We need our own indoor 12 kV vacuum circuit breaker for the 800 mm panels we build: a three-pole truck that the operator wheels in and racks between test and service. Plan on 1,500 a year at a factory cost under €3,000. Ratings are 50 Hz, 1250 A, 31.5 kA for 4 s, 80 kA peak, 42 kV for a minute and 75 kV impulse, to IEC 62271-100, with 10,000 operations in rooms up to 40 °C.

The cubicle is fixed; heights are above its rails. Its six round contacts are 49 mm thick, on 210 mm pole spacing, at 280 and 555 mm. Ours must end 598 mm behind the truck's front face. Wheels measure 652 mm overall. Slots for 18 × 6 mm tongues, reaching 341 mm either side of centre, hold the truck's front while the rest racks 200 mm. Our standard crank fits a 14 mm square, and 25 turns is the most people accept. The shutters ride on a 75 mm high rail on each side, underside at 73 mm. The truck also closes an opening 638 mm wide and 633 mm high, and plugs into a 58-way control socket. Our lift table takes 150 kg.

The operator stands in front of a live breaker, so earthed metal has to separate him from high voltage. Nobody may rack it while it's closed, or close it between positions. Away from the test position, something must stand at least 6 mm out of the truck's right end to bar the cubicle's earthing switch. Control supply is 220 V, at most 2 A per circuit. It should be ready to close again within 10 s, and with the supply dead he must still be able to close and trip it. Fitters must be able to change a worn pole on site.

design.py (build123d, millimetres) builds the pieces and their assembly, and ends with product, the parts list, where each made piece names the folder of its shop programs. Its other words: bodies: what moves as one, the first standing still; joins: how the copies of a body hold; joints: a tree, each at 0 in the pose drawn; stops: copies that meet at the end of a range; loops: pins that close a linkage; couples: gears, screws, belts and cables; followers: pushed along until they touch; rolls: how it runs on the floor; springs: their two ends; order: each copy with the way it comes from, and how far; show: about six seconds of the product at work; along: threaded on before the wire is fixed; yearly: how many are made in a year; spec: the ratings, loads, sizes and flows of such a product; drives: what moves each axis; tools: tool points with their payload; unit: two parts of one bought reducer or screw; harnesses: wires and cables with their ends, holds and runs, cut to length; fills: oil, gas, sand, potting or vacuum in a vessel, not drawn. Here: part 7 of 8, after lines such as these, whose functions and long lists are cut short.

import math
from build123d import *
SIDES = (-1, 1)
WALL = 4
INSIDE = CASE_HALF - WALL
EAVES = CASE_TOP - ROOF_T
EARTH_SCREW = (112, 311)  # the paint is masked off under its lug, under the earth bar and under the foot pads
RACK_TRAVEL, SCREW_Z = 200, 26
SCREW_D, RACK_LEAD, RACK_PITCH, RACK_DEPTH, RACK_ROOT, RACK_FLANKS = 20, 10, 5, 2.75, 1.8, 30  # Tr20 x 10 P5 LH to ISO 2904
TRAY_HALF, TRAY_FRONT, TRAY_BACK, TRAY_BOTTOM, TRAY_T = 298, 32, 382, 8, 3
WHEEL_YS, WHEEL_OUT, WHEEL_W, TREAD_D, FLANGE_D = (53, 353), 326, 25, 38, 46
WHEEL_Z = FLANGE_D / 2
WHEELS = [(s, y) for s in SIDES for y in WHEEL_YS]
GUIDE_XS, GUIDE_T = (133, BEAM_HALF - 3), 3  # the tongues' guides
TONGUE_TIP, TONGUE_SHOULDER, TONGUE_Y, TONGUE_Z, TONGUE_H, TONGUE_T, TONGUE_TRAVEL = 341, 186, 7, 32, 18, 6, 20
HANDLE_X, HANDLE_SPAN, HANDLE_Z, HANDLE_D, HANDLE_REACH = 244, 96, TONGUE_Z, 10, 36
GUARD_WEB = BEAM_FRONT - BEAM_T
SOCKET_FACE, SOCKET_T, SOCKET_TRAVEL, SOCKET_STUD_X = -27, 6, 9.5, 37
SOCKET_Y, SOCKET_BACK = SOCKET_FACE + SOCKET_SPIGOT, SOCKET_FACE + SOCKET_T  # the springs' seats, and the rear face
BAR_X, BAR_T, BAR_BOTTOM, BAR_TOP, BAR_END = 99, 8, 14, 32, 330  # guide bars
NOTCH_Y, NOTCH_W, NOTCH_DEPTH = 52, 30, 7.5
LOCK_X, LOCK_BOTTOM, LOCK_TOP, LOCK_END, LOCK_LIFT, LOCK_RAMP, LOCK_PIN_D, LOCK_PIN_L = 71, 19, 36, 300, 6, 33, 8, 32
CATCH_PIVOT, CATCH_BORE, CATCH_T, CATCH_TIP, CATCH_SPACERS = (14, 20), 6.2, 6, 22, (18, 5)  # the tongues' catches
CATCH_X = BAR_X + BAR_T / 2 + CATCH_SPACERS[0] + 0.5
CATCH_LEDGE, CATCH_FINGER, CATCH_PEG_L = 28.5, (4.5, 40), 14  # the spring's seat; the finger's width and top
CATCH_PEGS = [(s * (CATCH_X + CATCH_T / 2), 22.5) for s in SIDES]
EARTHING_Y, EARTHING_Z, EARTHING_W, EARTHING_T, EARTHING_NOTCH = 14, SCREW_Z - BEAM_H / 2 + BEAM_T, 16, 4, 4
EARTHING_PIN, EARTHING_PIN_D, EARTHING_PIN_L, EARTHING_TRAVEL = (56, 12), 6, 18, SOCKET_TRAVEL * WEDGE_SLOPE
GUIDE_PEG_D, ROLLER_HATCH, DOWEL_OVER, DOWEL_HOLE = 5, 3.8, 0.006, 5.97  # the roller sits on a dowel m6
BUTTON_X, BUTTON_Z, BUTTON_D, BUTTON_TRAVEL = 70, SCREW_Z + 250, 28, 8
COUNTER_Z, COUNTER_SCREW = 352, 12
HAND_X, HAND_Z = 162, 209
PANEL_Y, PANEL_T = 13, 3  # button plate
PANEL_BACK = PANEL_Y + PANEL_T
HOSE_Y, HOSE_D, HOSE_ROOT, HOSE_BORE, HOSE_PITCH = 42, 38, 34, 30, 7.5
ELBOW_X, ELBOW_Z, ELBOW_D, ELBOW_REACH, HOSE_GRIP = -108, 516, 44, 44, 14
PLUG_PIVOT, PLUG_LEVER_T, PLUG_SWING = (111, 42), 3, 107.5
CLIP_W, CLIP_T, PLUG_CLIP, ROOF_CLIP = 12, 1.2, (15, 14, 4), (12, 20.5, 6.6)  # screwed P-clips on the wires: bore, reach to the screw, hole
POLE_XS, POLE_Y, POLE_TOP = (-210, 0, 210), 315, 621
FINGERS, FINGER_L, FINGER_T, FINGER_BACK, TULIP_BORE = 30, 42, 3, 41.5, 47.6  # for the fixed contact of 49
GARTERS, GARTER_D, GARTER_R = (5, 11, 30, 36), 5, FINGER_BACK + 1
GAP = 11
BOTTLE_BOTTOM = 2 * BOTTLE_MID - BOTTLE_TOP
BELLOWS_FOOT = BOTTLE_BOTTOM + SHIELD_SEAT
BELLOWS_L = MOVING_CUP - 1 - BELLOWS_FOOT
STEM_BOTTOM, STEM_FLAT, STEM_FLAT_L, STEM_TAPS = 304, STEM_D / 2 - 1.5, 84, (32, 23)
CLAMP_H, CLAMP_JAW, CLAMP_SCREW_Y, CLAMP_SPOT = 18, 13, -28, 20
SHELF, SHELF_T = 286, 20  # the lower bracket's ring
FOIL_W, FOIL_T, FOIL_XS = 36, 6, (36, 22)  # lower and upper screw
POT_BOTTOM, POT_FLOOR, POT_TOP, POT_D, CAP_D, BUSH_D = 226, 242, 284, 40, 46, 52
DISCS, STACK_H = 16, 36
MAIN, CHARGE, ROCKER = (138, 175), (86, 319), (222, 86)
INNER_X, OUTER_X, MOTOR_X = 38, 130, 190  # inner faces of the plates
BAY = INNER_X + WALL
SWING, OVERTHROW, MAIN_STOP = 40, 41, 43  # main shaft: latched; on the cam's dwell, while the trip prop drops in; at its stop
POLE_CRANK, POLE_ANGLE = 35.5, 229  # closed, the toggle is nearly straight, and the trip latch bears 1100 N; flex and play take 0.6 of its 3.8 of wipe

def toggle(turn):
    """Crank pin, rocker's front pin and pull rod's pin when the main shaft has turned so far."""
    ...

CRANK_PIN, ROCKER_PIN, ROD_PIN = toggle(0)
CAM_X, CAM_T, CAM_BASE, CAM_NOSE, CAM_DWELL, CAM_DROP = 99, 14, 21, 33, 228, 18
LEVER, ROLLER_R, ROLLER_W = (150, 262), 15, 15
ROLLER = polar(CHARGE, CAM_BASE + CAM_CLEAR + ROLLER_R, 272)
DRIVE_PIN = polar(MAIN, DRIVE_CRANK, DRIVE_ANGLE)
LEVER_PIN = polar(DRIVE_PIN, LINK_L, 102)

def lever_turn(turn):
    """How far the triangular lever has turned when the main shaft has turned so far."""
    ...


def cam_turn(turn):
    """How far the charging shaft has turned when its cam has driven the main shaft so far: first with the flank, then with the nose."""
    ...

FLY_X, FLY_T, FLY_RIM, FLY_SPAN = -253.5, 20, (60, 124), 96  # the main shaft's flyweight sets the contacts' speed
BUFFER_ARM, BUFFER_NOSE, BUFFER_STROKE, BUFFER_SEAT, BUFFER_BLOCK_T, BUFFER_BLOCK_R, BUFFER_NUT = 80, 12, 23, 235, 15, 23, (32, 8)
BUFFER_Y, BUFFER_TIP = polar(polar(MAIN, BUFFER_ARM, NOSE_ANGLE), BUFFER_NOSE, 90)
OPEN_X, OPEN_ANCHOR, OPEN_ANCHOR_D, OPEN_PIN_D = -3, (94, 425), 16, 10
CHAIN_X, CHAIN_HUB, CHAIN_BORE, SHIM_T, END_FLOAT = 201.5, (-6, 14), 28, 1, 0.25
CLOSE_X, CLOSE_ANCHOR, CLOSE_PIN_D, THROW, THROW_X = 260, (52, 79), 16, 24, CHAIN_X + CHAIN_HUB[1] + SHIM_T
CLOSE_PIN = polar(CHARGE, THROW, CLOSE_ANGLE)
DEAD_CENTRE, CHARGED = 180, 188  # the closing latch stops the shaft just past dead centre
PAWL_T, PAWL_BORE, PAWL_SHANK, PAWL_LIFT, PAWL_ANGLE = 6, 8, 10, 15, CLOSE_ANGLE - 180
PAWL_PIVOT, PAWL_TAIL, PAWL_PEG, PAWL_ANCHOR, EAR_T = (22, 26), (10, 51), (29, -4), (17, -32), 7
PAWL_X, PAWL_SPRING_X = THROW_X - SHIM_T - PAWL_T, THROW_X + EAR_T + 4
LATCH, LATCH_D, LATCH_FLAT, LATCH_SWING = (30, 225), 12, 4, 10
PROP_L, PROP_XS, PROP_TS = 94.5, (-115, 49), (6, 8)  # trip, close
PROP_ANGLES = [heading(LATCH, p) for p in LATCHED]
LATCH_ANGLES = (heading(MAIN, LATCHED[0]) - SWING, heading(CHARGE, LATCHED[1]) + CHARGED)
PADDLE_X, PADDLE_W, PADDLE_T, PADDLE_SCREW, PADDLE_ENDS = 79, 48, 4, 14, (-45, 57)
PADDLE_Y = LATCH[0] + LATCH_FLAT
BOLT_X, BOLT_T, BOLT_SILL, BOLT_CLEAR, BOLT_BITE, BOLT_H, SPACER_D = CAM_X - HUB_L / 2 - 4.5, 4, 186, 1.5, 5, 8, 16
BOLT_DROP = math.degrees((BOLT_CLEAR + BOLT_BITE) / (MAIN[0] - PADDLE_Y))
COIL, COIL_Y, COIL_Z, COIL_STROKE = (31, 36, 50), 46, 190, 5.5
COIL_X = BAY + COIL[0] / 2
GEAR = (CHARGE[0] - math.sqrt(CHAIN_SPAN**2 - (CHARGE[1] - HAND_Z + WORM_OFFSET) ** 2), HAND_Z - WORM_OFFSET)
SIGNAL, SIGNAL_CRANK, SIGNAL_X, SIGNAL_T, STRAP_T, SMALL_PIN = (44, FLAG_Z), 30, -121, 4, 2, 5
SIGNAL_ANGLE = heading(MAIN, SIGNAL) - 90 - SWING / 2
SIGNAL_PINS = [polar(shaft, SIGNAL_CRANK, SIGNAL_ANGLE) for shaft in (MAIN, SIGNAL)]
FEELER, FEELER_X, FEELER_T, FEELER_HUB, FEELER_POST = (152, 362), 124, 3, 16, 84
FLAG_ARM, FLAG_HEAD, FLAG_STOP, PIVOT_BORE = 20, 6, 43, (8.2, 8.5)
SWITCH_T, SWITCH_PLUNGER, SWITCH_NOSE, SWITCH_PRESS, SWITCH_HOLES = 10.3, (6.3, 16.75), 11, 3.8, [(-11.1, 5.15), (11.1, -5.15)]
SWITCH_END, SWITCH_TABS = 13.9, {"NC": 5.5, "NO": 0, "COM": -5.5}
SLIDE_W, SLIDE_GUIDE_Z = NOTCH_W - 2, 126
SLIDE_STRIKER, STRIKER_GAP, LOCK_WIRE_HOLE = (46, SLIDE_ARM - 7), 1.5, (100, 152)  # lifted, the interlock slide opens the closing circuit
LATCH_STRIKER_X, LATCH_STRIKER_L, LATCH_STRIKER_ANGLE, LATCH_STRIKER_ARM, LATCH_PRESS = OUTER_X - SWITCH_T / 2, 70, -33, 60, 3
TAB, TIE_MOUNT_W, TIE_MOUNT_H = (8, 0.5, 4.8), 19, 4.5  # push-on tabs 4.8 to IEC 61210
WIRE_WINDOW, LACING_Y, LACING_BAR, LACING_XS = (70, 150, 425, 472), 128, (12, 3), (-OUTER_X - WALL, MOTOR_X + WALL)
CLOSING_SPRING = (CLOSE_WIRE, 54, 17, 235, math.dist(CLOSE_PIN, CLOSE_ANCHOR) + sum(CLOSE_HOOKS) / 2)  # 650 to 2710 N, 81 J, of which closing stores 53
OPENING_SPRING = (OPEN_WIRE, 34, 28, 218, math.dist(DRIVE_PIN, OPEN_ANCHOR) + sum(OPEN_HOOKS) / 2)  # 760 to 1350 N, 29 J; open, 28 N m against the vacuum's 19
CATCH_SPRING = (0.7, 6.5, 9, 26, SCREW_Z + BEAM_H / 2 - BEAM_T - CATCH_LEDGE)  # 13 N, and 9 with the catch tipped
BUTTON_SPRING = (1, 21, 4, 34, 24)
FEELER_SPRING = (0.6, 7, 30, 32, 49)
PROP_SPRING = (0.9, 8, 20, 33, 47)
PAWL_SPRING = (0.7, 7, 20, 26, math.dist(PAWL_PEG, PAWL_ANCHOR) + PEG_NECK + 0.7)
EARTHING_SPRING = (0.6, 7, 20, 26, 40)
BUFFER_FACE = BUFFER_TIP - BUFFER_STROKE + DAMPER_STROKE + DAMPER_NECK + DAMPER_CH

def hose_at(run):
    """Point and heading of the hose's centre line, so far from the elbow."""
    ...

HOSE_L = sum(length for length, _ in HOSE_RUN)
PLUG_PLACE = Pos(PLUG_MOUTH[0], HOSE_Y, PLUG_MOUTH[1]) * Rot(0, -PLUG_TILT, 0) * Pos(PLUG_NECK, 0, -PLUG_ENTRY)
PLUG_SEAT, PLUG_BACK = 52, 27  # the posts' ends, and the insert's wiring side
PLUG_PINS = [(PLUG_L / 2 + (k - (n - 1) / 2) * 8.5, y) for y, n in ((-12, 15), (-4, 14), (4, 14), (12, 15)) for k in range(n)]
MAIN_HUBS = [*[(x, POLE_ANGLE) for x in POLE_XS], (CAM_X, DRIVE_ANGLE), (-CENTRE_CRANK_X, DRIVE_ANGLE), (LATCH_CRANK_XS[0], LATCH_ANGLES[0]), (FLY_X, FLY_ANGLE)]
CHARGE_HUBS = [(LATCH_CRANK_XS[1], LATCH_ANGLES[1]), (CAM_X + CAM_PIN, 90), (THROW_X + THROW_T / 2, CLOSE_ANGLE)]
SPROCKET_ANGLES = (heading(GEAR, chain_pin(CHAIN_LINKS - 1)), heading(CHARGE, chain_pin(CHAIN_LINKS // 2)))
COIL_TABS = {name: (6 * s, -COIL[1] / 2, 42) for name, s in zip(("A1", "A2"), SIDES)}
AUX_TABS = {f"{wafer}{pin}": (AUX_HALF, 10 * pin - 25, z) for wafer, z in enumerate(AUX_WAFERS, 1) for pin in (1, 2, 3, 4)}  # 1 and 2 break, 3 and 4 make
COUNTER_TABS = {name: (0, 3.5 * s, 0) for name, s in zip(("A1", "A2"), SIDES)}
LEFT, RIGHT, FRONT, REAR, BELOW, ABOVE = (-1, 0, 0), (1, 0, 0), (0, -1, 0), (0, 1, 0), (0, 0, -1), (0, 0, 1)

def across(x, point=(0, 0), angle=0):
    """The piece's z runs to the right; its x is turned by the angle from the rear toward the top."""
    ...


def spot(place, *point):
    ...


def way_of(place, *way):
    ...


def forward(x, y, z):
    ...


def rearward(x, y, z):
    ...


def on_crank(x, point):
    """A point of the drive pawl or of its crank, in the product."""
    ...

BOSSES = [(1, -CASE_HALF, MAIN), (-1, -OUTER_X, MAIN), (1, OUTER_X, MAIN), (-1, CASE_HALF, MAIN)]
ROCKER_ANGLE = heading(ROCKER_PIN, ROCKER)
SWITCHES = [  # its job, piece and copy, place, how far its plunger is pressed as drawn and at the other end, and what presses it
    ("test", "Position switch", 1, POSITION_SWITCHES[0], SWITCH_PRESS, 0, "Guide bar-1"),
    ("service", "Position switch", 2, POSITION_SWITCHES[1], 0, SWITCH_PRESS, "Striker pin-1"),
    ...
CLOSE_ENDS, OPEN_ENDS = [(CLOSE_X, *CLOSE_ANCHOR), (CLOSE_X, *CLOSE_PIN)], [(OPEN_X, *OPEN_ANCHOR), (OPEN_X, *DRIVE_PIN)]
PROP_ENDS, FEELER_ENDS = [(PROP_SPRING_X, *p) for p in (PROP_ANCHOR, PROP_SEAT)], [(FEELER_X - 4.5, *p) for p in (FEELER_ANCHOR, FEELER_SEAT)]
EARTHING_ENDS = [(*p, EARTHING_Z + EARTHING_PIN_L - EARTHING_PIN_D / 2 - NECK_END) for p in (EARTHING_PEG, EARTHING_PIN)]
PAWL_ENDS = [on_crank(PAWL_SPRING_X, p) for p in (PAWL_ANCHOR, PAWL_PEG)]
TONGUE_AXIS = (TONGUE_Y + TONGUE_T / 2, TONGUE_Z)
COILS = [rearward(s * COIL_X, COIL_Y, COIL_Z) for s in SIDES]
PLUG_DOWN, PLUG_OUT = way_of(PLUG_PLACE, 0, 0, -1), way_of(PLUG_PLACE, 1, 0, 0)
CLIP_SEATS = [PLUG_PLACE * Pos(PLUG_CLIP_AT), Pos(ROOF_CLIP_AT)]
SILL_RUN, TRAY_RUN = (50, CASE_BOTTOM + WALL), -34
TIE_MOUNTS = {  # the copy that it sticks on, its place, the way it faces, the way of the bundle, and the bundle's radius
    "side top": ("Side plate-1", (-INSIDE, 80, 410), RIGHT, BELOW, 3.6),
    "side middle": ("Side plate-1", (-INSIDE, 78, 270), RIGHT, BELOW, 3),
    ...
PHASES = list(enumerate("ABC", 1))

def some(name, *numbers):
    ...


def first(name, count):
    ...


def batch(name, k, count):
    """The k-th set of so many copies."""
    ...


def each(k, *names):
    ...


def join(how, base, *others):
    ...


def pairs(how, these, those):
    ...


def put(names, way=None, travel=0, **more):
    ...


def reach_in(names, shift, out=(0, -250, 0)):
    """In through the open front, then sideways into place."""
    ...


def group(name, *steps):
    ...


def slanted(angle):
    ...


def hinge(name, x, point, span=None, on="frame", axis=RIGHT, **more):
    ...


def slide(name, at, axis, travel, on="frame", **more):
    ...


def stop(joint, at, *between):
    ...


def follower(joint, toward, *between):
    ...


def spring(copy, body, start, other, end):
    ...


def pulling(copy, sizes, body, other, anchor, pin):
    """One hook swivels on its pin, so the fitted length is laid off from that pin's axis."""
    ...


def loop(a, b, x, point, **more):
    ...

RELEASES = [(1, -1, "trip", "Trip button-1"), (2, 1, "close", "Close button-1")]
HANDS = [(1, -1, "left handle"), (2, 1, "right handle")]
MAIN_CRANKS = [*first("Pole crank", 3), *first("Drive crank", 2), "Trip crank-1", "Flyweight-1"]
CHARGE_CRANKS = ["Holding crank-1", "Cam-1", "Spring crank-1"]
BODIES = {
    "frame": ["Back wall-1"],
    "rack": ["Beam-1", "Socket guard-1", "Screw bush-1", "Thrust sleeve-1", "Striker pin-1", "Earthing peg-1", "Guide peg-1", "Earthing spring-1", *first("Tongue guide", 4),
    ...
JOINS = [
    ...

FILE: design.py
    *join("press", "Spring crank-1", "Pawl stud-1", "Anchor peg-2"), *join("press", "Drive pawl-1", "Pawl peg-1"), *join("press", "Motor plate-1", "Lift pin-1"),
    *join("press", "Main shaft-1", *first("Cross pin", 7), "Timing pin-1"), *join("press", "Charging shaft-1", *some("Cross pin", 8, 9, 10), "Timing pin-2"),
    *pairs("press", first("Cross pin", 10), MAIN_CRANKS + CHARGE_CRANKS), *pairs("press", first("Timing pin", 2), ["Signal crank-1", "Notched disc-1"]), *join("press", "Spring sheave-1", "Sheave bearing-1"),
    *join("press", "Interlock bar-1", *first("Interlock pin", 2)), *join("press", "Drive crank-2", "Opening pin-1"), *join("press", "Spring crank-1", "Closing pin-1"),
    *join("weld", "Lever hub-1", *first("Lever plate", 2)), *join("press", "Lever hub-1", *first("Lever bush", 2)),
    *pairs("press", first("Latch bush", 4), ["Inner plate-1", "Outer plate-1", "Inner plate-2", "Outer plate-2"]),
    *[j for bush, eye, count in (("Crank bush", "Pole crank", 3), ("Rocker bush", "Rocker", 3), ("Pivot bush", "Rocker", 3), ("Lug bush", "Rocker lug", 6))
      for j in pairs("press", first(bush, count), first(eye, count))],
    *join("press", "Latch pin-1", "Release shaft-1", "Closing prop-1"), *join("press", "Trip prop-1", "Prop peg-1", "Hook peg-1"), *join("press", "Outer plate-1", "Anchor peg-1"),
    *pairs("press", first("Button rod", 2), ["Trip button-1", "Close button-1"]),
    *join("press", "Button plate-1", *first("Spring peg", 2)), *join("press", "Release shaft-1", "Latch striker-1"),
    *join("press", "Auxiliary shaft-1", "Switch lever-1", "Position flag-1"), *join("glue", "Auxiliary shaft-1", "Position flag-1"), *join("press", "Outer plate-2", "Feeler peg-1", "Flag peg-1"),
    *[j for pin, clip, count in (("Link pin", "Link clip", 9), ("Rocker pin", "Rocker clip", 3), ("Lever pin", "Lever clip", 3), ("Signal pin", "Signal clip", 2), ("Pivot stud", "Pivot clip", 2),
                                 ("Button rod", "Button clip", 2), ("Pawl stud", "Pawl clip", 1), ("Closing pin", "Sheave clip", 1)) for j in pairs("snap", first(pin, count), first(clip, count))],
    *join("snap", "Lever shaft-1", *first("Lever shaft clip", 2)), *join("snap", "Trip shaft-1", *first("Latch clip", 2)), *join("snap", "Release shaft-1", *some("Latch clip", 3, 4)),
]

ROD_TRAVEL, BLOCK_TRAVEL = round(toggle(OVERTHROW)[2][1] - ROD_PIN[1] + 0.1, 1), 0.4
WHOLE_TURN = {"close button": BUTTON_TRAVEL, "main shaft": OVERTHROW}
JOINTS = [
    slide("rack", (0, TRAY_FRONT, SCREW_Z), FRONT, RACK_TRAVEL),  # in the cubicle the beam stands still and the carriage runs rearward
    hinge("racking screw", 0, (0, SCREW_Z), [0, 360 * RACK_TRAVEL / RACK_LEAD], on="rack", axis=REAR, after={"socket plate": SOCKET_TRAVEL}),
    slide("socket plate", (0, SOCKET_Y, SCREW_Z), REAR, SOCKET_TRAVEL, on="rack"),
    slide("earthing slide", (GUIDE_XS[0], EARTHING_Y, EARTHING_Z), RIGHT, EARTHING_TRAVEL, on="rack"),
    *[slide(name, (s * HANDLE_X, *TONGUE_AXIS), (-s, 0, 0), TONGUE_TRAVEL, on="rack") for _, s, name in HANDS],
    *[hinge(f"{name} catch", s * CATCH_X, CATCH_PIVOT, [0, CATCH_TIP], on="rack", axis=LEFT) for _, s, name in HANDS],
    *[hinge(f"wheel {k}", s * (WHEEL_OUT - WHEEL_W / 2), (y, WHEEL_Z)) for k, (s, y) in enumerate(WHEELS, 1)],
    slide("interlock", (BAR_X, NOTCH_Y, SLIDE_GUIDE_Z), ABOVE, LOCK_LIFT + 0.5),
    hinge("chain wheel", CHAIN_X, CHARGE, axis=LEFT, after=WHOLE_TURN),
    hinge("charging shaft", CAM_X, CHARGE, on="chain wheel", axis=LEFT, after=WHOLE_TURN),  # it runs in the frame's bearings; this is its lead over the chain wheel
    hinge("drive pawl", PAWL_X, on_crank(PAWL_X, PAWL_PIVOT)[1:], [0, PAWL_LIFT], on="charging shaft"),
    hinge("spring sheave", CLOSE_X, CLOSE_PIN, on="charging shaft"),
    hinge("motor", MOTOR_X, GEAR, axis=LEFT),
    hinge("hand shaft", HAND_X, (GEAR[0], HAND_Z), axis=REAR),
    hinge("lever", CAM_X, LEVER, [0, lever_turn(MAIN_STOP)]),
    hinge("cam roller", CAM_X, ROLLER, on="lever"),
    hinge("drive link", CAM_X, LEVER_PIN, on="lever"),
    hinge("main shaft", 0, MAIN, [0, MAIN_STOP]),
    hinge("closing hook", BOLT_X, MAIN, [0, BOLT_DROP + 0.2]),
    *[j for x, (_, p) in zip(POLE_XS, PHASES) for j in (
        hinge(f"link {p}", x, CRANK_PIN, on="main shaft"), hinge(f"rocker {p}", x, ROCKER),
        {**slide(f"block {p}", (x, *ROD_PIN), slanted(ROCKER_ANGLE), BLOCK_TRAVEL, on=f"rocker {p}"), "range": [-BLOCK_TRAVEL, BLOCK_TRAVEL]},
        slide(f"rod {p}", (x, POLE_Y, SHELF), ABOVE, ROD_TRAVEL), slide(f"contact {p}", (x, POLE_Y, BOTTLE_BOTTOM), ABOVE, GAP))],
    *[j for _, s, name, _ in RELEASES for j in (
        slide(f"{name} button", (s * BUTTON_X, PANEL_Y, BUTTON_Z), REAR, BUTTON_TRAVEL), slide(f"{name} coil", (s * COIL_X, COIL_Y, COIL_Z), FRONT, COIL_STROKE),
        hinge(f"{name} latch", s * PADDLE_X, LATCH, [0, LATCH_SWING], axis=LEFT))],
    hinge("trip prop", PROP_XS[0], LATCH, [0, LATCH_SWING], on="trip latch", axis=LEFT),
    hinge("signal link", SIGNAL_X, SIGNAL_PINS[0], on="main shaft"),
    hinge("position flag", -BAY, SIGNAL),
    hinge("feeler", FEELER_X, FEELER, [0, 9]),
    hinge("charge flag", FEELER_X, SIGNAL, [-FLAG_STOP, 0]),
    slide("buffer", (FLY_X, BUFFER_Y, BUFFER_FACE), BELOW, BUFFER_STROKE),
    *[slide(f"{job} switch", spot(place, *SWITCH_PLUNGER, SWITCH_T / 2), way_of(place, 0, 1 if drawn else -1, 0), abs(end - drawn)) for job, _, _, place, drawn, end, _ in SWITCHES],
    hinge("plug lever", spot(PLUG_PLACE, PLUG_PIVOT[0], 0, PLUG_PIVOT[1])[0], spot(PLUG_PLACE, PLUG_PIVOT[0], 0, PLUG_PIVOT[1])[1:], [0, PLUG_SWING], axis=FRONT, holds_by="hand"),
]

STOPS_AT = [
    stop("rack", 0, "Screw collar-1", "Drive nut-1"), stop("rack", RACK_TRAVEL, "End collar-1", "Drive nut-1"),
    stop("socket plate", 0, "Socket plate-1", "Socket washer-1"), stop("socket plate", SOCKET_TRAVEL, "Socket stop screw-1", "Socket guard-1"),
    *[stop(name, at, f"Handle-{k}", "Beam-1") for k, _, name in HANDS for at in (0, TONGUE_TRAVEL)],
    *[stop(f"{name} catch", CATCH_TIP, f"Tongue catch-{k}", "Beam-1") for k, _, name in HANDS],
    stop("main shaft", 0, "Drive crank-2", "Stop pin-1"), stop("main shaft", MAIN_STOP, "Drive crank-2", "Stop pin-2"),
    *[stop(f"contact {p}", GAP, *batch("Contact", k, 2)[::-1]) for k, p in PHASES],
    *[s for k, _, name, cap in RELEASES for s in (stop(f"{name} button", 0, *each(k, "Button clip", "Button guide")), stop(f"{name} button", BUTTON_TRAVEL, cap, "Button plate-1"))],
    stop("trip prop", 0, "Prop peg-1", "Paddle-1"), stop("charge flag", -FLAG_STOP, "Charge flag-1", "Flag peg-1"),
    *[stop("plug lever", at, "Plug lever-1", "Plug hood-1") for at in (0, PLUG_SWING)],
]

LOOPS = [
    loop("drive link", "main shaft", CAM_X, DRIVE_PIN),
    *[each_loop for x, (_, p) in zip(POLE_XS, PHASES) for each_loop in (
        loop(f"link {p}", f"rocker {p}", x, ROCKER_PIN), loop(f"block {p}", f"rod {p}", x, ROD_PIN))],
    loop("signal link", "position flag", SIGNAL_X, SIGNAL_PINS[1]),
]

FOLLOWERS = [
    *[follower(f"{name} latch", -1, *each(k, "Paddle", "Button rod", "Solenoid plunger")) for k, _, name, _ in RELEASES],
    follower("trip prop", -1, "Trip prop-1", "Latch roller-1"),
    follower("closing hook", 1, "Closing hook-1", "Link spacer-2", "Paddle-2"),
    follower("drive pawl", -1, "Drive pawl-1", "Chain wheel-1", "Lift pin-1"),
    *[follower(f"{name} catch", 1, f"Tongue catch-{k}", "Cross wall-1") for k, _, name in HANDS],
    *[follower(f"contact {p}", 1, *each(k, "Piston", "Spring cap")) for k, p in PHASES],
    follower("buffer", 1, "Buffer rod-1", "Flyweight-1"),
    follower("feeler", 1, "Feeler-1", "Notched disc-1"),
    follower("charge flag", 1, "Charge flag-1", "Feeler-1"),
    follower("earthing slide", -1, "Earthing slide-1", "Earthing roller-1", "Tongue catch-2"),
    follower("interlock", -1, "Interlock slide-1", *first("Interlock pin", 2), "Guide bar-2"),
    *[follower(f"{job} switch", 1 if drawn else -1, f"{piece} plunger-{k}", cam) for job, piece, k, _, drawn, _, cam in SWITCHES],
]

SPRINGS = [
    pulling("Closing spring-1", CLOSING_SPRING, "frame", "spring sheave", *CLOSE_ENDS),
    pulling("Opening spring-1", OPENING_SPRING, "frame", "main shaft", *OPEN_ENDS),
    pulling("Prop spring-1", PROP_SPRING, "frame", "trip prop", *PROP_ENDS),
    pulling("Pawl spring-1", PAWL_SPRING, "charging shaft", "drive pawl", *PAWL_ENDS),
    pulling("Feeler spring-1", FEELER_SPRING, "frame", "feeler", *FEELER_ENDS),
    pulling("Earthing spring-1", EARTHING_SPRING, "rack", "earthing slide", *EARTHING_ENDS),
    *[s for k, side, name in HANDS for s in (
        spring(f"Tongue spring-{k}", "rack", (side * (GUIDE_XS[0] + GUIDE_T), *TONGUE_AXIS), name, (side * TONGUE_SHOULDER, *TONGUE_AXIS)),
        spring(f"Catch spring-{k}", "rack", (*CATCH_PEGS[k - 1], CATCH_LEDGE + CATCH_SPRING[4]), f"{name} catch", (*CATCH_PEGS[k - 1], CATCH_LEDGE)),
        spring(f"Socket spring-{k}", "rack", (side * SOCKET_STUD_X, GUARD_WEB, SCREW_Z), "socket plate", (side * SOCKET_STUD_X, SOCKET_Y, SCREW_Z)))],
    *[s for k, side, name, _ in RELEASES for s in (
        spring(f"Button spring-{k}", "frame", (side * BUTTON_X, PANEL_Y, BUTTON_Z), f"{name} button", (side * BUTTON_X, PANEL_Y - BUTTON_SPRING[4], BUTTON_Z)),
        spring(f"Latch spring-{k}", "frame", (side * COIL_X, PANEL_BACK, COIL_Z), f"{name} latch", (side * COIL_X, PADDLE_Y, COIL_Z)))],
    # bellows and foil links only flex with the contact, and press nothing
    *[s for x, (k, p) in zip(POLE_XS, PHASES) for s in (
        spring(f"Contact spring-{k}", f"rod {p}", (x, POLE_Y, POT_FLOOR), f"contact {p}", (x, POLE_Y, POT_FLOOR + STACK_H)),
        spring(f"Bellows-{k}", "frame", (x, POLE_Y, BELLOWS_FOOT), f"contact {p}", (x, POLE_Y, BELLOWS_FOOT + BELLOWS_L)),
        *[spring(foil, "frame", (x + i * FOIL_XS[0], POLE_Y, SHELF), f"contact {p}", (x + i * FOIL_XS[1], POLE_Y, STEM_BOTTOM + CLAMP_H)) for i, foil in zip(SIDES, batch("Foil link", k, 2))])],
]

FRAME_STEPS = [
    group("left side", put("Side plate-1"), put([*some("Clinch nut", 1, 2), "Bearing boss-1", "Screw block-1", *some("Foot pad", 1, 2)], RIGHT, 40)),
    group("right side", put("Side plate-2"), put([*some("Clinch nut", 3, 4), "Bearing boss-4", "Screw block-2", "Foot pad-3", "Anchor pad-1"], LEFT, 40)),
    group("left web", put("Outer plate-1"), put(["Bearing boss-2", "Buffer block-1", *some("Screw block", 3, 4)], LEFT, 40)),
    group("middle web", put("Inner plate-2"), put(["Charging boss-1", "Anchor bridge-1"], LEFT, 40), put("Inner plate-1", LEFT, 40), put(first("Stop pin", 2), LEFT, 40)),
    group("right web", put("Outer plate-2"), put(["Bearing boss-3", "Stop pin-3", *some("Screw block", 5, 6)], RIGHT, 40), put("Slide guide-1", LEFT, 40)),
    group("motor web", put("Motor plate-1"), put("Charging boss-2", LEFT, 40)),
    group("roof", put("Roof-1"), put([*some("Clinch nut", 5, 6), *first("Cover catch", 2), "Screw block-7"], BELOW, 20)),
    put("Back wall-1"), put(first("Rocker lug", 6), BELOW, 100),
    *[put(f"@{web} web", FRONT, 250) for web in ("middle", "left", "right", "motor")], put("Lacing bar-1", LEFT, 340),
    put("@roof", ABOVE, 50),  # the seats of the latch and lever shafts are reamed in line now, while the left side is open
    put("@left side", LEFT, 100), put("@right side", RIGHT, 100), put("Sill-1", BELOW, 50),
]

def tie_mounts(*names):
    return [f"Tie mount-{k}" for k, name in enumerate(TIE_MOUNTS, 1) if name.startswith(names)]


MECHANISM_STEPS = [
    *[put(tie_mounts(*names), path=[way, (0, -250, 0)])
      for way, *names in ((LEFT, "board", "trip", "motor"), ((5, 0, 0), "side"), (RIGHT, "counter", "close"), (ABOVE, "sill"))],
    *[reach_in(cup, 24 * s) for cup, (s, _, _) in zip(first("Needle bearing", 4), BOSSES)], reach_in(["Ball bearing-1", "Spherical roller bearing-1"], 22),
    reach_in(some("Latch bush", 1, 4), -12), reach_in(some("Latch bush", 2, 3), 12), reach_in("Lift pin-1", 10), reach_in(["Feeler peg-1", "Flag peg-1"], -10),
    *[reach_in(each(k, "Position switch", "Position switch plunger"), -5) for k in (3, 4)], reach_in(first("Interlock switch screw", 4), -20),
    put("Interlock slide-1", path=[(0, 0, 110), (0, -250, 0)]), reach_in("Striker pin-2", -42),
    *[group(f"pole crank {k}", put(f"Pole crank-{k}"), put(f"Crank bush-{k}", RIGHT, 30)) for k, _ in PHASES],
    group("trip crank", put("Trip crank-1"), *[put(name, LEFT, 30) for name in each(1, "Latch eccentric", "Latch roller")],
          *[put(name, RIGHT, 20) for name in each(1, "Eccentric washer", "Eccentric nut")]),
    group("opening crank", put("Drive crank-2"), put("Opening pin-1", RIGHT, 30)),
    group("signal crank", put("Signal crank-1"), put("Signal link-1", REAR, 60), put("Signal pin-1", RIGHT, 20), put("Signal clip-1", FRONT, 70)),
    *[put(f"@pole crank {k}", FRONT, 250) for k, _ in PHASES], reach_in("Drive crank-1", -20), reach_in("@opening crank", 0.5), put("@signal crank", FRONT, 250), put("@trip crank", FRONT, 250),
    put("Flyweight-1", path=[(8, 0, 14), (0, -250, 0)]), put(["Closing hook-1", "Hook spacer-1", "Shaft spacer-1"], FRONT, 250), put("Main shaft-1", LEFT, 620),
    put("Timing pin-1", path=[[42 * v for v in slanted(SIGNAL_ANGLE - 90)], (0, 0, -130)]),
    put("Cross pin-2", path=[[64 * v for v in slanted(POLE_ANGLE - 90)], (0, -250, 0)]),
    *[put(f"Cross pin-{k}", path=[[42 * v for v in slanted(a + (90 if (a + 90) % 360 > 180 else -90))], (0, 0, -130)]) for k, (_, a) in enumerate(MAIN_HUBS, 1) if k != 2],
    *[reach_in(first("Lug bush", 6)[k::2], 9 * s, (0, 0, -100)) for k, s in enumerate(SIDES)],
    *[group(f"rocker {k}", put(f"Rocker-{k}"), put(each(k, "Rocker bush", "Pivot bush", "Slide block"), RIGHT, 30)) for k, _ in PHASES],
    *[put(f"@rocker {k}", BELOW, 100) for k, _ in PHASES], put(first("Link", 6), BELOW, 130),
    reach_in(first("Link pin", 9)[0::3], 24), put(first("Link clip", 9)[0::3], FRONT, 150),
    reach_in(first("Link pin", 9)[1::3], 24, (0, 0, -100)), reach_in(first("Rocker pin", 3), 31, (0, 0, -100)), put(first("Link clip", 9)[1::3] + first("Rocker clip", 3), BELOW, 100),
    group("lever", put("Lever hub-1"), put("Lever plate-1", LEFT, 80), put("Lever plate-2", RIGHT, 60), put("Lever bush-1", LEFT, 30), put("Lever bush-2", RIGHT, 30),
          put("Cam roller-1", ABOVE, 50), put(first("Roller washer", 2), ABOVE, 50), put(some("Link", 7, 8), BELOW, 50), put("Link spacer-1", FRONT, 50),
          put(first("Lever pin", 2), LEFT, 90), put(first("Lever clip", 2), FRONT, 40)),
    put("@lever", FRONT, 250), put("Lever shaft-1", path=[(-302, 0, 0), (0, 0, 34), (0, -250, 0)]), put(first("Lever shaft clip", 2), FRONT, 200),
    put("Link spacer-2", BELOW, 160), reach_in("Lever pin-3", -34), put("Lever clip-3", FRONT, 150),
    reach_in(first("Pivot stud", 2), -14), reach_in(first("Pivot nut", 2), 32),
    reach_in("Charge flag-1", -22), reach_in("Feeler-1", -42), put(first("Pivot clip", 2), path=[(0, 0, -12), (-30, 0, 0), (0, -250, 0)]),
    *[reach_in(each(k, "Microswitch", "Microswitch plunger"), 10 * k - 65) for k in (1, 2, 3)], reach_in(first("Limit switch screw", 2), -48),
    put("Feeler spring-1", FRONT, 200),
    *[put(each(k, "Solenoid", "Solenoid plunger"), FRONT, 150) for k in (1, 2)],
    *[reach_in(batch(name, k, 2), -14 * s) for k, s in zip((1, 2), SIDES) for name in ("Solenoid lock washer", "Solenoid screw")],
    group("trip prop", put("Trip prop-1"), put("Prop peg-1", RIGHT, 20), put("Hook peg-1", LEFT, 20)), put("@trip prop", FRONT, 150), put(["Closing prop-1", "Long prop spacer-1", "Short prop spacer-1"], FRONT, 150),
    reach_in("Release shaft-1", -277), reach_in("Trip shaft-1", -107.3),
    put(first("Latch clip", 4), FRONT, 60), put("Latch pin-1", slanted(PROP_ANGLES[1] + 90), 60), put("Latch striker-1", slanted(LATCH_STRIKER_ANGLE + 180), 90),
    reach_in("Anchor peg-1", -55), put("Prop spring-1", path=[(0, 0, -20), (0, -150, 0)]),
    put("Paddle-1", path=[(0, 0, 55), (0, -60, 0)]), put("Paddle-2", slanted(235), 100, turn={"at": (0, PADDLE_Y, LATCH[1] - 4.5), "axis": LEFT, "angle": 35}),  # swung down over the closing hook
    put(first("Paddle screw", 4), FRONT, 60),
    group("holding crank", put("Holding crank-1"), put("Latch roller-2", LEFT, 30), put("Roller nut-1", RIGHT, 20)),
    group("chain wheel", put("Chain wheel-1"), put("Chain wheel bush-1", RIGHT, 30)),
    group("drive pawl", put("Drive pawl-1"), put("Pawl peg-1", RIGHT, 30)),
    group("sheave", put("Spring sheave-1"), put("Sheave bearing-1", RIGHT, 30)),
    group("spring crank", put("Spring crank-1"), put("Anchor peg-2", RIGHT, 30), put(["Closing pin-1", "Pawl stud-1"], LEFT, 60), put("@drive pawl", LEFT, 30),
          put("Pawl clip-1", slanted(PAWL_ANGLE + 180), 20), put("Pawl spring-1", RIGHT, 20), put("@sheave", RIGHT, 50), put("Sheave clip-1", FRONT, 30)),
    group("backstop", put("Backstop hub-1"), put("Torque arm-1", LEFT, 20), put("Backstop-1", RIGHT, 40)), put("@backstop", path=[(0, -20, 0), (0, 0, -15), (0, -200, 0)]),
    put("Cam-1", path=[(0, 0, 13), (0, -200, 0)]), put("Notched disc-1", FRONT, 200), put("@holding crank", FRONT, 200), put("Charging shaft-1", LEFT, 540),
    reach_in("Chain wheel shim-1", 40), reach_in("@chain wheel", 38), reach_in("Chain wheel shim-2", 21),
    reach_in("@spring crank", 16), reach_in("Access cap-1", 8), reach_in("Access cap-2", -8),
    put("Cross pin-8", path=[[42 * v for v in slanted(LATCH_ANGLES[1] - 90)], (0, 0, 25), (0, -200, 0)]),
    *[put(f"Cross pin-{k}", slanted(a + (90 if 90 < (a + 90) % 360 < 270 else -90)), 42) for k, (_, a) in enumerate(CHARGE_HUBS[1:], 9)], put("Timing pin-2", FRONT, 120),
    reach_in(["Gear motor-1", "Motor shaft-1", "Hand shaft-1"], -1), *[reach_in(first(name, 3), 20) for name in ("Motor lock washer", "Motor screw")],
    reach_in("Motor sprocket-1", 27), *[put(f"Sprocket set screw-{k}", slanted(SPROCKET_ANGLES[0] + a), 30) for k, a in ((1, 0), (2, 90))],
    put("Chain-1", in_place="wound"),  # laid on open, and closed with its connecting link
    *[group(f"tension screw {k}", put(f"Tension screw-{k}"), put(f"Tension lock nut-{k}", BELOW, 80)) for k in (1, 2)], *[put(f"@tension screw {k}", FRONT, 200) for k in (1, 2)],
    group("auxiliary switch", put(["Auxiliary switch-1", "Auxiliary shaft-1"]), put("Switch lever-1", LEFT, 20)), put("@auxiliary switch", FRONT, 100),
    *[reach_in(first(name, 2), 14) for name in ("Auxiliary lock washer", "Auxiliary screw")],
    put("Signal pin-2", path=[(10, 0, 0), (0, 12, 0), (0, 0, -45), (0, -110, 0)]), put("Signal clip-2", FRONT, 100),
    group("button plate", put("Button plate-1"), put([*first("Button guide", 2), *first("Spring peg", 2)], REAR, 30), put(first("Button guide nut", 2), FRONT, 20), put(first("Latch spring", 2), REAR, 30),
          put("Counter-1", FRONT, 30), put(first("Counter screw", 2), REAR, 30), put(first("Button rod", 2), FRONT, 60), put(first("Button clip", 2), LEFT, 30),
          put(first("Button spring", 2), FRONT, 40), put(["Trip button-1", "Close button-1"], FRONT, 40)),
    put("@button plate", FRONT, 80), *[put(first(name, 4), FRONT, 50) for name in ("Button plate lock washer", "Button plate screw")],
    group("buffer", put(["Buffer-1", "Buffer rod-1"]), put("Buffer nut-1", ABOVE, 90)), put("@buffer", path=[(0, 0, 80), (0, -150, 0)]),
]


def pole_steps(k):
    cups, supports, contacts, envelopes, shields, seals, foils = (batch(name, k, 2) for name in ("Field cup", "Contact support", "Contact", "Envelope", "End shield", "Seal ring", "Foil link"))
    from_below = [f"Top plate-{k}", shields[0], cups[0], supports[0], contacts[0], seals[0], envelopes[0], f"Shield flange-{k}", f"Vapour shield-{k}", envelopes[1],
                  f"@moving contact {k}", f"Bellows-{k}", seals[1], shields[1], f"Bottom plate-{k}"]
    return [
        group(f"moving contact {k}", put(f"Moving stem-{k}"), *[put(name, ABOVE, 40) for name in (f"Bellows shield-{k}", cups[1], supports[1], contacts[1])]),
        group(f"interrupter {k}", put(f"Fixed stem-{k}"), *[put(name, BELOW, 200) for name in from_below]),
        group(f"fork {k}", put(f"Rod fork-{k}"), put(f"Wipe nut-{k}", ABOVE, 40)),
        group(f"pull rod {k}", put(each(k, "Rod insert", "Spring pot")), put(f"Pull rod-{k}", FRONT, 60),
              *[put(name, ABOVE, 90) for name in each(k, "Contact spring", "Piston", "Spring cap")], put(f"@fork {k}", BELOW, 40)),
        group(f"lower bracket {k}", put(f"Lower bracket-{k}"), put(f"Rod bush-{k}", ABOVE, 50), put(foils, ABOVE, 50), put(batch("Foil washer", k, 4), path=[(0, 0, 5), (0, -70, 0)]),
              *[put(batch("Lower foil screw", 2 * k + i, 2), path=[(0, 0, 21), (0, -70, 0)]) for i in (-1, 0)],
              put(f"Stem clamp-{k}", FRONT, 70), put(batch("Foil washer", k + 3, 4), ABOVE, 40), put(batch("Upper foil screw", k, 4), ABOVE, 40)),
        group(f"column {k}", put(f"@interrupter {k}"), put(f"Stem guide-{k}", BELOW, 100), put(batch("Guide screw", k, 3), BELOW, 80),
              *[put(name, ABOVE, 90) for name in each(k, "Upper bracket", "Stem washer", "Stem bolt")],
              put(f"@lower bracket {k}", BELOW, 60), put(f"Clamp washer-{2 * k}", RIGHT, 80), put(f"Clamp screw-{k}", RIGHT, 80),
              put(f"Clamp washer-{2 * k - 1}", LEFT, 80), put(f"Clamp nut-{k}", LEFT, 80), put(f"@pull rod {k}", BELOW, 100)),
        group(f"pole {k}", put([*batch("Terminal", k, 2), *batch("Pole insert", k, 5)]), put(f"Pole cylinder-{k}", ABOVE, 520),
              put(f"@column {k}", ABOVE, 580), put(batch("Terminal screw", k, 4), REAR, 80), put(f"Pole cap-{k}", ABOVE, 40)),
        put(f"@pole {k}", ABOVE, 600), *[step for name in ("Pole lock washer", "Pole bolt") for step in (put(batch(name, k, 5)[:4], BELOW, 120), put(batch(name, k, 5)[4], FRONT, 220))],
        reach_in(f"Link pin-{3 * k}", 26, (0, 0, -100)), put(f"Link clip-{3 * k}", BELOW, 100),
    ]


def tulip_steps(k):
    fingers = [put(finger, way_of(rearward(0, 0, 0) * Rot(0, 0, i * 360 / FINGERS), 1, 0, 0), 25) for i, finger in enumerate(batch("Tulip finger", k, FINGERS))]
    return [group(f"tulip {k}", put(f"Tulip ring-{k}"), *fingers, put(batch("Garter spring", k, len(GARTERS)), in_place="wound")), put(f"@tulip {k}", REAR, 60)]


ARM_STEPS = [*[put(first(name, 6), REAR, 250) for name in ("Arm sleeve", "Contact arm", "Arm washer", "Arm bolt")], *[step for k in range(1, 7) for step in tulip_steps(k)]]

SPRING_STEPS = [
    put("Closing spring-1", path=[(0, -9, 0), (-2, 0, 0), (0, -190, 0)]),
    put("Closing anchor-1", path=[(-32, 0, 0), (0, -150, 0)]), put(first("Anchor sleeve", 2), path=[(0, -22, 0), (0, 0, 25), (0, -80, 0)]), put(first("Anchor screw", 2), BELOW, 70),
    put("Opening anchor-1", path=[(0, 0, -55), (-OPEN_X, -20, 0), (0, 0, 20), (0, -200, 0)]), put("Opening spring-1", FRONT, 200),
]

CHASSIS_STEPS = [
    group("socket plate", put("Socket plate-1"), put(["Roller arm-1", "Interlock bar-1", "Tongue stop-1"], REAR, 20), put(["Socket ring-1", *first("Socket stop screw", 2)], FRONT, 20)),
    group("beam", put("Beam-1"), put("Socket guard-1", FRONT, 40), put(first("Socket stud", 2), FRONT, 50), put(first("Tongue guide", 4), REAR, 40), put(first("Guide bar", 2), REAR, 40),
          *[put(first(name, 2), REAR, 40) for name in ("Beam stiffener", "Long catch spacer", "Short catch spacer", "Tongue catch")], *[reach_in(f"Catch pin-{k}", -40 * s, (0, 40, 0)) for k, s, _ in HANDS],
          *[put(f"Catch spring-{k}", path=[(-8 * s, 0, 0), (0, 0, -3.2), (0, 40, 0)]) for k, s, _ in HANDS], put(first("Catch peg", 2), ABOVE, 30),
          put("Screw bush-1", FRONT, 70), put(first("Tongue spring", 2), REAR, 40), put("Tongue-1", LEFT, 270), put("Tongue-2", RIGHT, 270),
          put(first("Handle", 2), FRONT, 40), put(first("Handle screw", 4), REAR, 40),
          put("Earthing slide-1", RIGHT, 290), put("Earthing pin-1", path=[(0, 0, 6), (0, 40, 0)]),
          put(["Earthing peg-1", "Guide peg-1"], BELOW, 40), put("Earthing spring-1", REAR, 40),
          put("Thrust sleeve-1", REAR, 40), put("Screw collar-1", REAR, 40)),
    *[group(f"wheel {k}", put(f"Wheel-{k}"), put(f"Wheel bush-{k}", (-s, 0, 0), 30), put(f"Axle-{k}", (s, 0, 0), 50), put(f"Wheel washer-{k}", (-s, 0, 0), 30)) for k, (s, _) in enumerate(WHEELS, 1)],
    group("earth bar", put("Earth bar-1"), put("Bond nut-1", FRONT, 20)),
    group("chassis", put("Tray-1"), put("Cross wall-2", FRONT, 80), *[put(batch("Axle nut", k, 2), (-s, 0, 0), 40) for k, s, _ in HANDS],
          put("Cross wall-1", FRONT, 30), put("Cross wall-3", REAR, 30), put(first("Foot post", 4), ABOVE, 50),
          *[put(f"@wheel {k}", (s, 0, 0), 40) for k, (s, _) in enumerate(WHEELS, 1)],
          put("@earth bar", path=[(0, 0, -5), (0, 60, 0)]), put(first("Earth bar screw", 2), BELOW, 30),
          put(first("Earth bar washer", 2), ABOVE, 60), put(first("Earth bar nut", 2), ABOVE, 60),
          put("Drive nut-1", ABOVE, 60), *[put(first(name, 2), FRONT, 40) for name in ("Nut lock washer", "Nut screw")], put("@beam", FRONT, 330),
          put("Lead screw-1", FRONT, 380, lead=-RACK_LEAD, at=(0, 0, SCREW_Z)), put("Collar pin-1", BELOW, 60),
          put(first("Socket spring", 2), FRONT, 50), put("@socket plate", FRONT, 345), put(first("Socket washer", 2), FRONT, 30), put(first("Socket nut", 2), FRONT, 30),
          put("Earthing roller-1", path=[(0, ROLLER_HATCH, 0), (0, 0, -20)], aside={copy: (4, 0, 0) for copy in BODIES["earthing slide"]}), put("Roller pin-1", BELOW, 30),
          put("End collar-1", path=[(0, 22, 0), (0, 0, 60)]), put("Collar pin-2", ABOVE, 60), reach_in(["Striker pin-1", *first("Interlock pin", 2)], 12, (0, 0, 60)),
          put(first("Switch pad", 2), ABOVE, 60), *[put(each(k, "Position switch", "Position switch plunger"), ABOVE, 60) for k in (1, 2)], put(first("Position switch screw", 4), ABOVE, 60),
          put(first("Position switch nut", 4), BELOW, 20), put(tie_mounts("tray"), ABOVE, 60)),
    put("@chassis", BELOW, 80), *[put(first(name, 4), BELOW, 80) for name in ("Chassis lock washer", "Chassis bolt")],
    *[put(name, REAR, 40) for name in each(1, "Bond washer", "Bond screw")],
]

COVER_STEPS = [
    reach_in("Position flag-1", 17), put(first("Standoff", 4), FRONT, 200), put("Control board-1", path=[(0, -30, 0), (0, 0, 42), (0, -170, 0)]), put(first("Board screw", 4), FRONT, 200),
    put("Earth contact washer-1", LEFT, 40), put("Earth screw-1", LEFT, 40),
    *[put(each(k, "Shaft cap", "Lifting cap", "Service cap", "Pin cap"), way, 60) for k, way in ((1, LEFT), (2, RIGHT))],
    group("shield", put("Top shield-1"), put(first("Side strip", 2), FRONT, 40), put([*first("Strip leg", 2), "Lock plate-1"], FRONT, 70),
          put(first("Corner plate", 2), REAR, 40), put("Type plate-1", FRONT, 40)), put("@shield", ABOVE, 465),
    *[reach_in(batch(name, k, 2), 13 * s) for k, s in zip((1, 2), SIDES) for name in ("Strip washer", "Strip screw")],
    *[put(first(name, 2), ABOVE, 180) for name in ("Shield washer", "Shield screw")],
    group("plug", put("Plug hood-1"), put("Hose insert-1", FRONT, 20), put("Hose insert-2", REAR, 20), put("Plug clip-1", PLUG_DOWN, 90), put("Plug clip screw-1", PLUG_DOWN, 90),
          put("Plug lever-1", [-v for v in PLUG_DOWN], 120), put("Plug pivot-1", FRONT, 20), put("Plug pivot-2", REAR, 20),
          put("Hose-1", [-v for v in PLUG_OUT], 30), put("Elbow-1", path=[(HOSE_GRIP + 1, 0, 0), (0, -100, 0)]), put(some("Hose screw", 2, 4), REAR, 20), put(some("Hose screw", 1, 3), FRONT, 20),
          put("Plug insert-1", PLUG_DOWN, 80), put(first("Plug screw", 2), PLUG_DOWN, 80)),
    put("@plug", ABOVE, 180), put("Elbow nut-1", path=[(0, 0, -14), (0, -100, 0)]),
    *[put(name, path=[(0, 0, -20), (0, -250, 0)]) for name in each(1, "Roof clip", "Roof clip screw")], reach_in("Earth washer-1", 14), reach_in("Earth nut-1", 14),
    group("cover", put("Front cover-1"), put(["Fascia-1", "Rating plate-1"], FRONT, 30), put(first("Fascia screw", 6), REAR, 30)),
    put("@cover", FRONT, 80, turn={"at": (0, 0, EAVES), "axis": LEFT, "angle": 15}), *[put(first(name, 2), FRONT, 60) for name in ("Cover washer", "Cover screw")],
]

BRACKET_STEPS = [step for k, s in zip((1, 2), SIDES) for step in (
    put(f"Shutter bracket-{k}", (s, 0, 0), 40), *[put(batch(name, k, 2), (s, 0, 0), 60) for name in ("Bracket washer", "Bracket bolt")],
    *[reach_in(batch(name, k, 2), -50 * s, (0, 0, -100)) for name in ("Bracket lock washer", "Bracket nut")])]


def duty_cycle(count, release, travel):
    """Charge, close and trip. The chain wheel takes the shaft to dead centre and stops; the spring turns it the rest of the way.

    In the closing stroke the cam drives the main shaft, through roller, lever and link; then the trip latch holds it.
    """
    stroke, ahead = [OVERTHROW * (1 - math.cos(math.radians(a))) / 2 for a in range(0, 181, 15)], 360 * (count - 1) - DEAD_CENTRE * count
    return [
        {"move": {"chain wheel": DEAD_CENTRE * count}, "seconds": 0.6, "steady": True},
        {"move": {"charging shaft": ahead + CHARGED}, "seconds": 0.1},
        {"move": {f"close {release}": travel}, "seconds": 0.2},
        *[{"move": {"charging shaft": ahead + cam_turn(turn), "main shaft": turn}, "seconds": 0.04, "steady": True} for turn in stroke],
        {"move": {"charging shaft": ahead + 360, f"close {release}": 0}, "seconds": 0.2},
        {"move": {"main shaft": SWING}, "seconds": 0.4},
        {"move": {f"trip {release}": travel}, "seconds": 0.2},
        {"move": {"main shaft": 0}, "seconds": 0.25},
        {"move": {f"trip {release}": 0}, "seconds": 0.2},
    ]


# ---------------------------------------------------------------- wiring
# Four supplies of 220 V, AC or DC, fused in the cubicle, come through the 58-pin plug, hose and elbow to the control board's rectifiers:
#   gear motor 70 W, 0.6 A, through the motor and latch switches; closing solenoid 242 W, 1.1 A, through the anti-pump relay, the ready switch, a break contact and the interlock switch;
#   trip solenoid 242 W, 1.1 A, counter 2 W and the anti-pump relay's coil, each through a make contact of the auxiliary switch.
# Four make and four break contacts, the test and service switches and the spring-charged changeover go to the plug as dry contacts. Earth goes to the screw in the left side plate.
CONTROL_VOLTS, SUPPLIES = 220, {"MOTOR": 0.6, "TRIP": 1.1, "COUNT": 0.01, "CLOSE": 1.1}  # amps
CONTROL_TABS, SIGNAL_TABS = ["13", "14", "21", "22", "23", "24", "33", "34"], [tab for tab in AUX_TABS if tab > "50"]
POSITION_NETS = [(f"{switch.upper()}_{tab}", f"{switch}.{tab}") for switch in ("test", "service") for tab in ("COM", "NO")]
PLUG_CORES = [
    ("PE", "earth.1", "2.5 mm2 green-yellow", 0),
    *[(f"{name}_{pole}", f"supplies.{2 * k + i}", f"0.75 mm2 {colour}", amps) for k, (name, amps) in enumerate(SUPPLIES.items()) for i, pole, colour in ((1, "L", "brown"), (2, "N", "blue"))],
    *[(f"AUX_{tab}", f"signals.{tab}", "0.75 mm2 grey", 0.5) for tab in SIGNAL_TABS],
    *[(net, f"chassis.{k}", "0.75 mm2 grey", 0.5) for k, (net, _) in enumerate(POSITION_NETS, 1)],
    *[(f"CHARGED_{tab}", f"charged.{tab}", "0.75 mm2 grey", 0.5) for tab in SWITCH_TABS],
]
INLINE = (-140, SILL_RUN[0], SILL_RUN[1] + 8)


def tabs(copy, place, pins, *out):
    """Receptacles on the tabs of a unit; pins and out are in the unit's own frame."""
    middle = [sum(values) / len(pins) for values in zip(*pins.values())]
    return {"on": copy, "by": "spade 4.8", "at": spot(place, *middle), "out": way_of(place, *out), "pins": {name: spot(place, *point) for name, point in pins.items()}}


def switch_tabs(job, *contacts):
    _, piece, k, place, *_ = next(switch for switch in SWITCHES if switch[0] == job)
    return tabs(f"{piece}-{k}", place, {name: (SWITCH_END, SWITCH_TABS[name], SWITCH_T / 2) for name in ("COM", *contacts)}, 1, 0, 0)


def auxiliary_tabs(names):
    return tabs("Auxiliary switch-1", across(-BAY, SIGNAL), {name: AUX_TABS[name] for name in names}, 1, 0, 0)


def ties(*names):
    return {name: {"tie": f"Tie mount-{k}", "at": tuple(Vector(at) + Vector(up) * (TIE_MOUNT_H + radius)), "along": along}
            for k, (name, (_, at, up, along, radius)) in enumerate(TIE_MOUNTS.items(), 1) if name.startswith(names)}


def clipped(copy, seat, sizes):
    bore, reach, _ = sizes
    return {"by": copy, "at": spot(seat, 0, -reach, bore / 2 - CLIP_T), "along": way_of(seat, 1, 0, 0)}


def laced(x, drop=5.6, ahead=0):
    return {"tie": "Lacing bar-1", "at": (x, LACING_Y - ahead, WIRE_WINDOW[3] - LACING_BAR[1] - drop), "along": RIGHT}


def after(step, places):
    return {name: {**place, "after": step} for name, place in places.items()}


def sleeved(*via):
    return {"via": via, "cover": "braid"}


HOSE_WAY = [(x, HOSE_Y, z) for (x, z), _ in (hose_at(HOSE_L * (1 - k / 16)) for k in range(17))]
HARNESSES = [
    {
        "name": "Chassis", "after": f"Tie mount-{len(TIE_MOUNTS)}",
        "ends": {"frame": {"by": "Mini-Fit 2x2", "at": INLINE, "out": RIGHT, "row": REAR, "mates": "Plug.chassis"}, "test": switch_tabs("test", "NO"), "service": switch_tabs("service", "NO")},
        "holds": {**ties("tray"), **after("Chassis bolt-1", ties("sill right"))},
        "runs": [["frame", 56, "sill right", 125, (TRAY_RUN, 82, 58), "tray front", 81, "tray middle", 81, "tray rear", 80, "test"], ["sill right", 110, (TRAY_RUN - 6, 82, 58), "service"]],
        "wires": [[net, f"frame.{k}", tab, "0.75 mm2 grey", 0.5] for k, (net, tab) in enumerate(POSITION_NETS, 1)],
    },
    {
        "name": "Mechanism", "after": "Board screw-1",
        "ends": {
            "loads": {"board": "Control board-1", "ref": "J2"}, "aux": auxiliary_tabs(CONTROL_TABS),
            "limit": switch_tabs("motor", "NO"), "ready": switch_tabs("ready", "NC"), "interlock": switch_tabs("interlock", "NC"), "latch": switch_tabs("latch", "NO"),
            **{name: tabs(f"Solenoid-{k}", COILS[k - 1], COIL_TABS, 0, -1, 0) for k, _, name, _ in RELEASES},
            "counter": tabs("Counter-1", forward(0, PANEL_Y, COUNTER_Z), COUNTER_TABS, 0, 0, -1),
            "motor": {"on": "Gear motor-1", "by": "lead", "at": (MOTOR_X - 27, GEAR[0] + 26, 115), "out": REAR, "row": ABOVE, "pitch": 3},
        },
        "holds": {"left": laced(-100), "inner": laced(-50, 6.5), "middle": laced(10), "right": laced(80), "outer": laced(148), **ties("board", "trip", "counter", "close", "motor")},
        "runs": [
            sleeved("loads", 145, (-205, 100, 328), (-155, 105, 345), "board", 115, (-143, 124, 440), "left"),
            ["left", 51, "inner", 61, "middle", 71, "right", 69, "outer", 90, "motor top", 131, "motor middle", 116, "motor foot", 65, "motor"],
            ["motor foot", 120, (160, LOCK_WIRE_HOLE[0], 138), (OUTER_X + WALL, *LOCK_WIRE_HOLE), "interlock"],
            ["motor foot", 125, (160, LOCK_WIRE_HOLE[0] + 5, 136), (OUTER_X + WALL, LOCK_WIRE_HOLE[0] + 5, LOCK_WIRE_HOLE[1]), "latch"],
            sleeved("left", 125, (-68, 132, 445), (-58, 122, 415), "aux"),
            ["left", 140, (-70, 148, 440), "trip top", 106, "trip foot", 55, "trip"],
            ["inner", 85, (-26, LACING_Y, 445), "counter top", 85, "counter front", 58, "counter"],
            ["middle", 115, (50, 138, 448), "close top", 81, "close middle", 85, (49, 132, 275), "close foot", 40, "close"],
            ["right", 120, (114, 152, 440), (124, 158, 408), "limit"],
            ["right", 110, (104, 148, 438), (113, 157, 408), "ready"],
        ],
        "wires": [[net, start, end, f"0.75 mm2 {'blue' if net.endswith('-') else 'black'}", SUPPLIES[supply]] for supply, net, start, end in (
            ("MOTOR", "MOTOR+", "loads.1", "limit.COM"), ("MOTOR", "MOTOR_CALL", "limit.NO", "latch.COM"), ("MOTOR", "MOTOR_RUN", "latch.NO", "motor.1"), ("MOTOR", "MOTOR-", "loads.2", "motor.2"),
            ("TRIP", "TRIP+", "loads.3", "aux.13"), ("TRIP", "TRIP_COIL", "aux.14", "trip.A1"), ("TRIP", "TRIP-", "loads.4", "trip.A2"),
            ("COUNT", "COUNT+", "loads.5", "aux.33"), ("COUNT", "COUNT_COIL", "aux.34", "counter.A1"), ("COUNT", "COUNT-", "loads.6", "counter.A2"),
            ("CLOSE", "CLOSE_FEED", "loads.9", "ready.COM"), ("CLOSE", "CLOSE_READY", "ready.NC", "aux.21"), ("CLOSE", "CLOSE_OPEN", "aux.22", "interlock.COM"),
            ("CLOSE", "CLOSE_COIL", "interlock.NC", "close.A1"), ("CLOSE", "CLOSE-", "loads.8", "close.A2"),
            ("CLOSE", "CLOSE+", "loads.7", "aux.23"), ("CLOSE", "PUMP", "aux.24", "loads.10"))],
    },
    {
        "name": "Plug", "after": "Hose screw-1",
        "ends": {
            "plug": {**tabs("Plug insert-1", PLUG_PLACE, {str(k): (*pin, PLUG_BACK) for k, pin in enumerate(sorted(PLUG_PINS)[-len(PLUG_CORES):], 1)}, 0, 0, 1), "by": "solder"},
            **after("Roof clip screw-1", {
                "supplies": {"board": "Control board-1", "ref": "J1", "fitted_in_place": True}, "signals": auxiliary_tabs(SIGNAL_TABS), "charged": switch_tabs("charged", "NO", "NC"),
                "chassis": {"by": "Mini-Fit 2x2", "at": INLINE, "out": LEFT, "row": REAR, "mates": "Chassis.frame"},
                "earth": {"on": "Earth screw-1", "by": "ring M6", "at": (-INSIDE, *EARTH_SCREW), "out": ABOVE, "row": RIGHT},
            }),
        },
        "holds": {
            "hood": clipped("Plug clip-1", CLIP_SEATS[0], PLUG_CLIP),
            **after("Roof clip screw-1", {"fork": {"at": (ELBOW_X, 72, 452), "along": REAR}, "roof": clipped("Roof clip-1", CLIP_SEATS[1], ROOF_CLIP), **ties("side", "sill left"),
                                          **{name: laced(x, 2.6, 8) for name, x in (("bar left", -62), ("bar middle", -4), ("bar right", 58))}}),
        },
        "runs": [
            {"via": ["plug", 129, spot(PLUG_PLACE, 116, 2, 59), spot(PLUG_PLACE, 78, 10, 48), "hood"], "dressed": True},
            sleeved("hood", 658, *HOSE_WAY, (ELBOW_X - 6, HOSE_Y, ELBOW_Z - 4), (ELBOW_X, HOSE_Y, EAVES - 8), "fork"),
            sleeved("fork", 105, (-132, 96, 452), "roof", 140, (-218, 92, 455), (-222, 96, 412), "supplies"),
            sleeved("fork", 145, (-104, 118, 446), (-96, 134, 424), "signals"),
            ["roof", 150, (-265, 85, 465), "side top", 143, "side middle", 146, "side foot", 120, "sill left", 56, "chassis"],
            ["side top", 100, "earth"],
            ["fork", 85, (-92, 112, 460), "bar left", 60, "bar middle", 64, "bar right", 120, (88, 130, 440), (100, 156, 410), "charged"],
        ],
        "wires": [[net, f"plug.{k}", *core] for k, (net, *core) in enumerate(PLUG_CORES, 1)],
    },
]
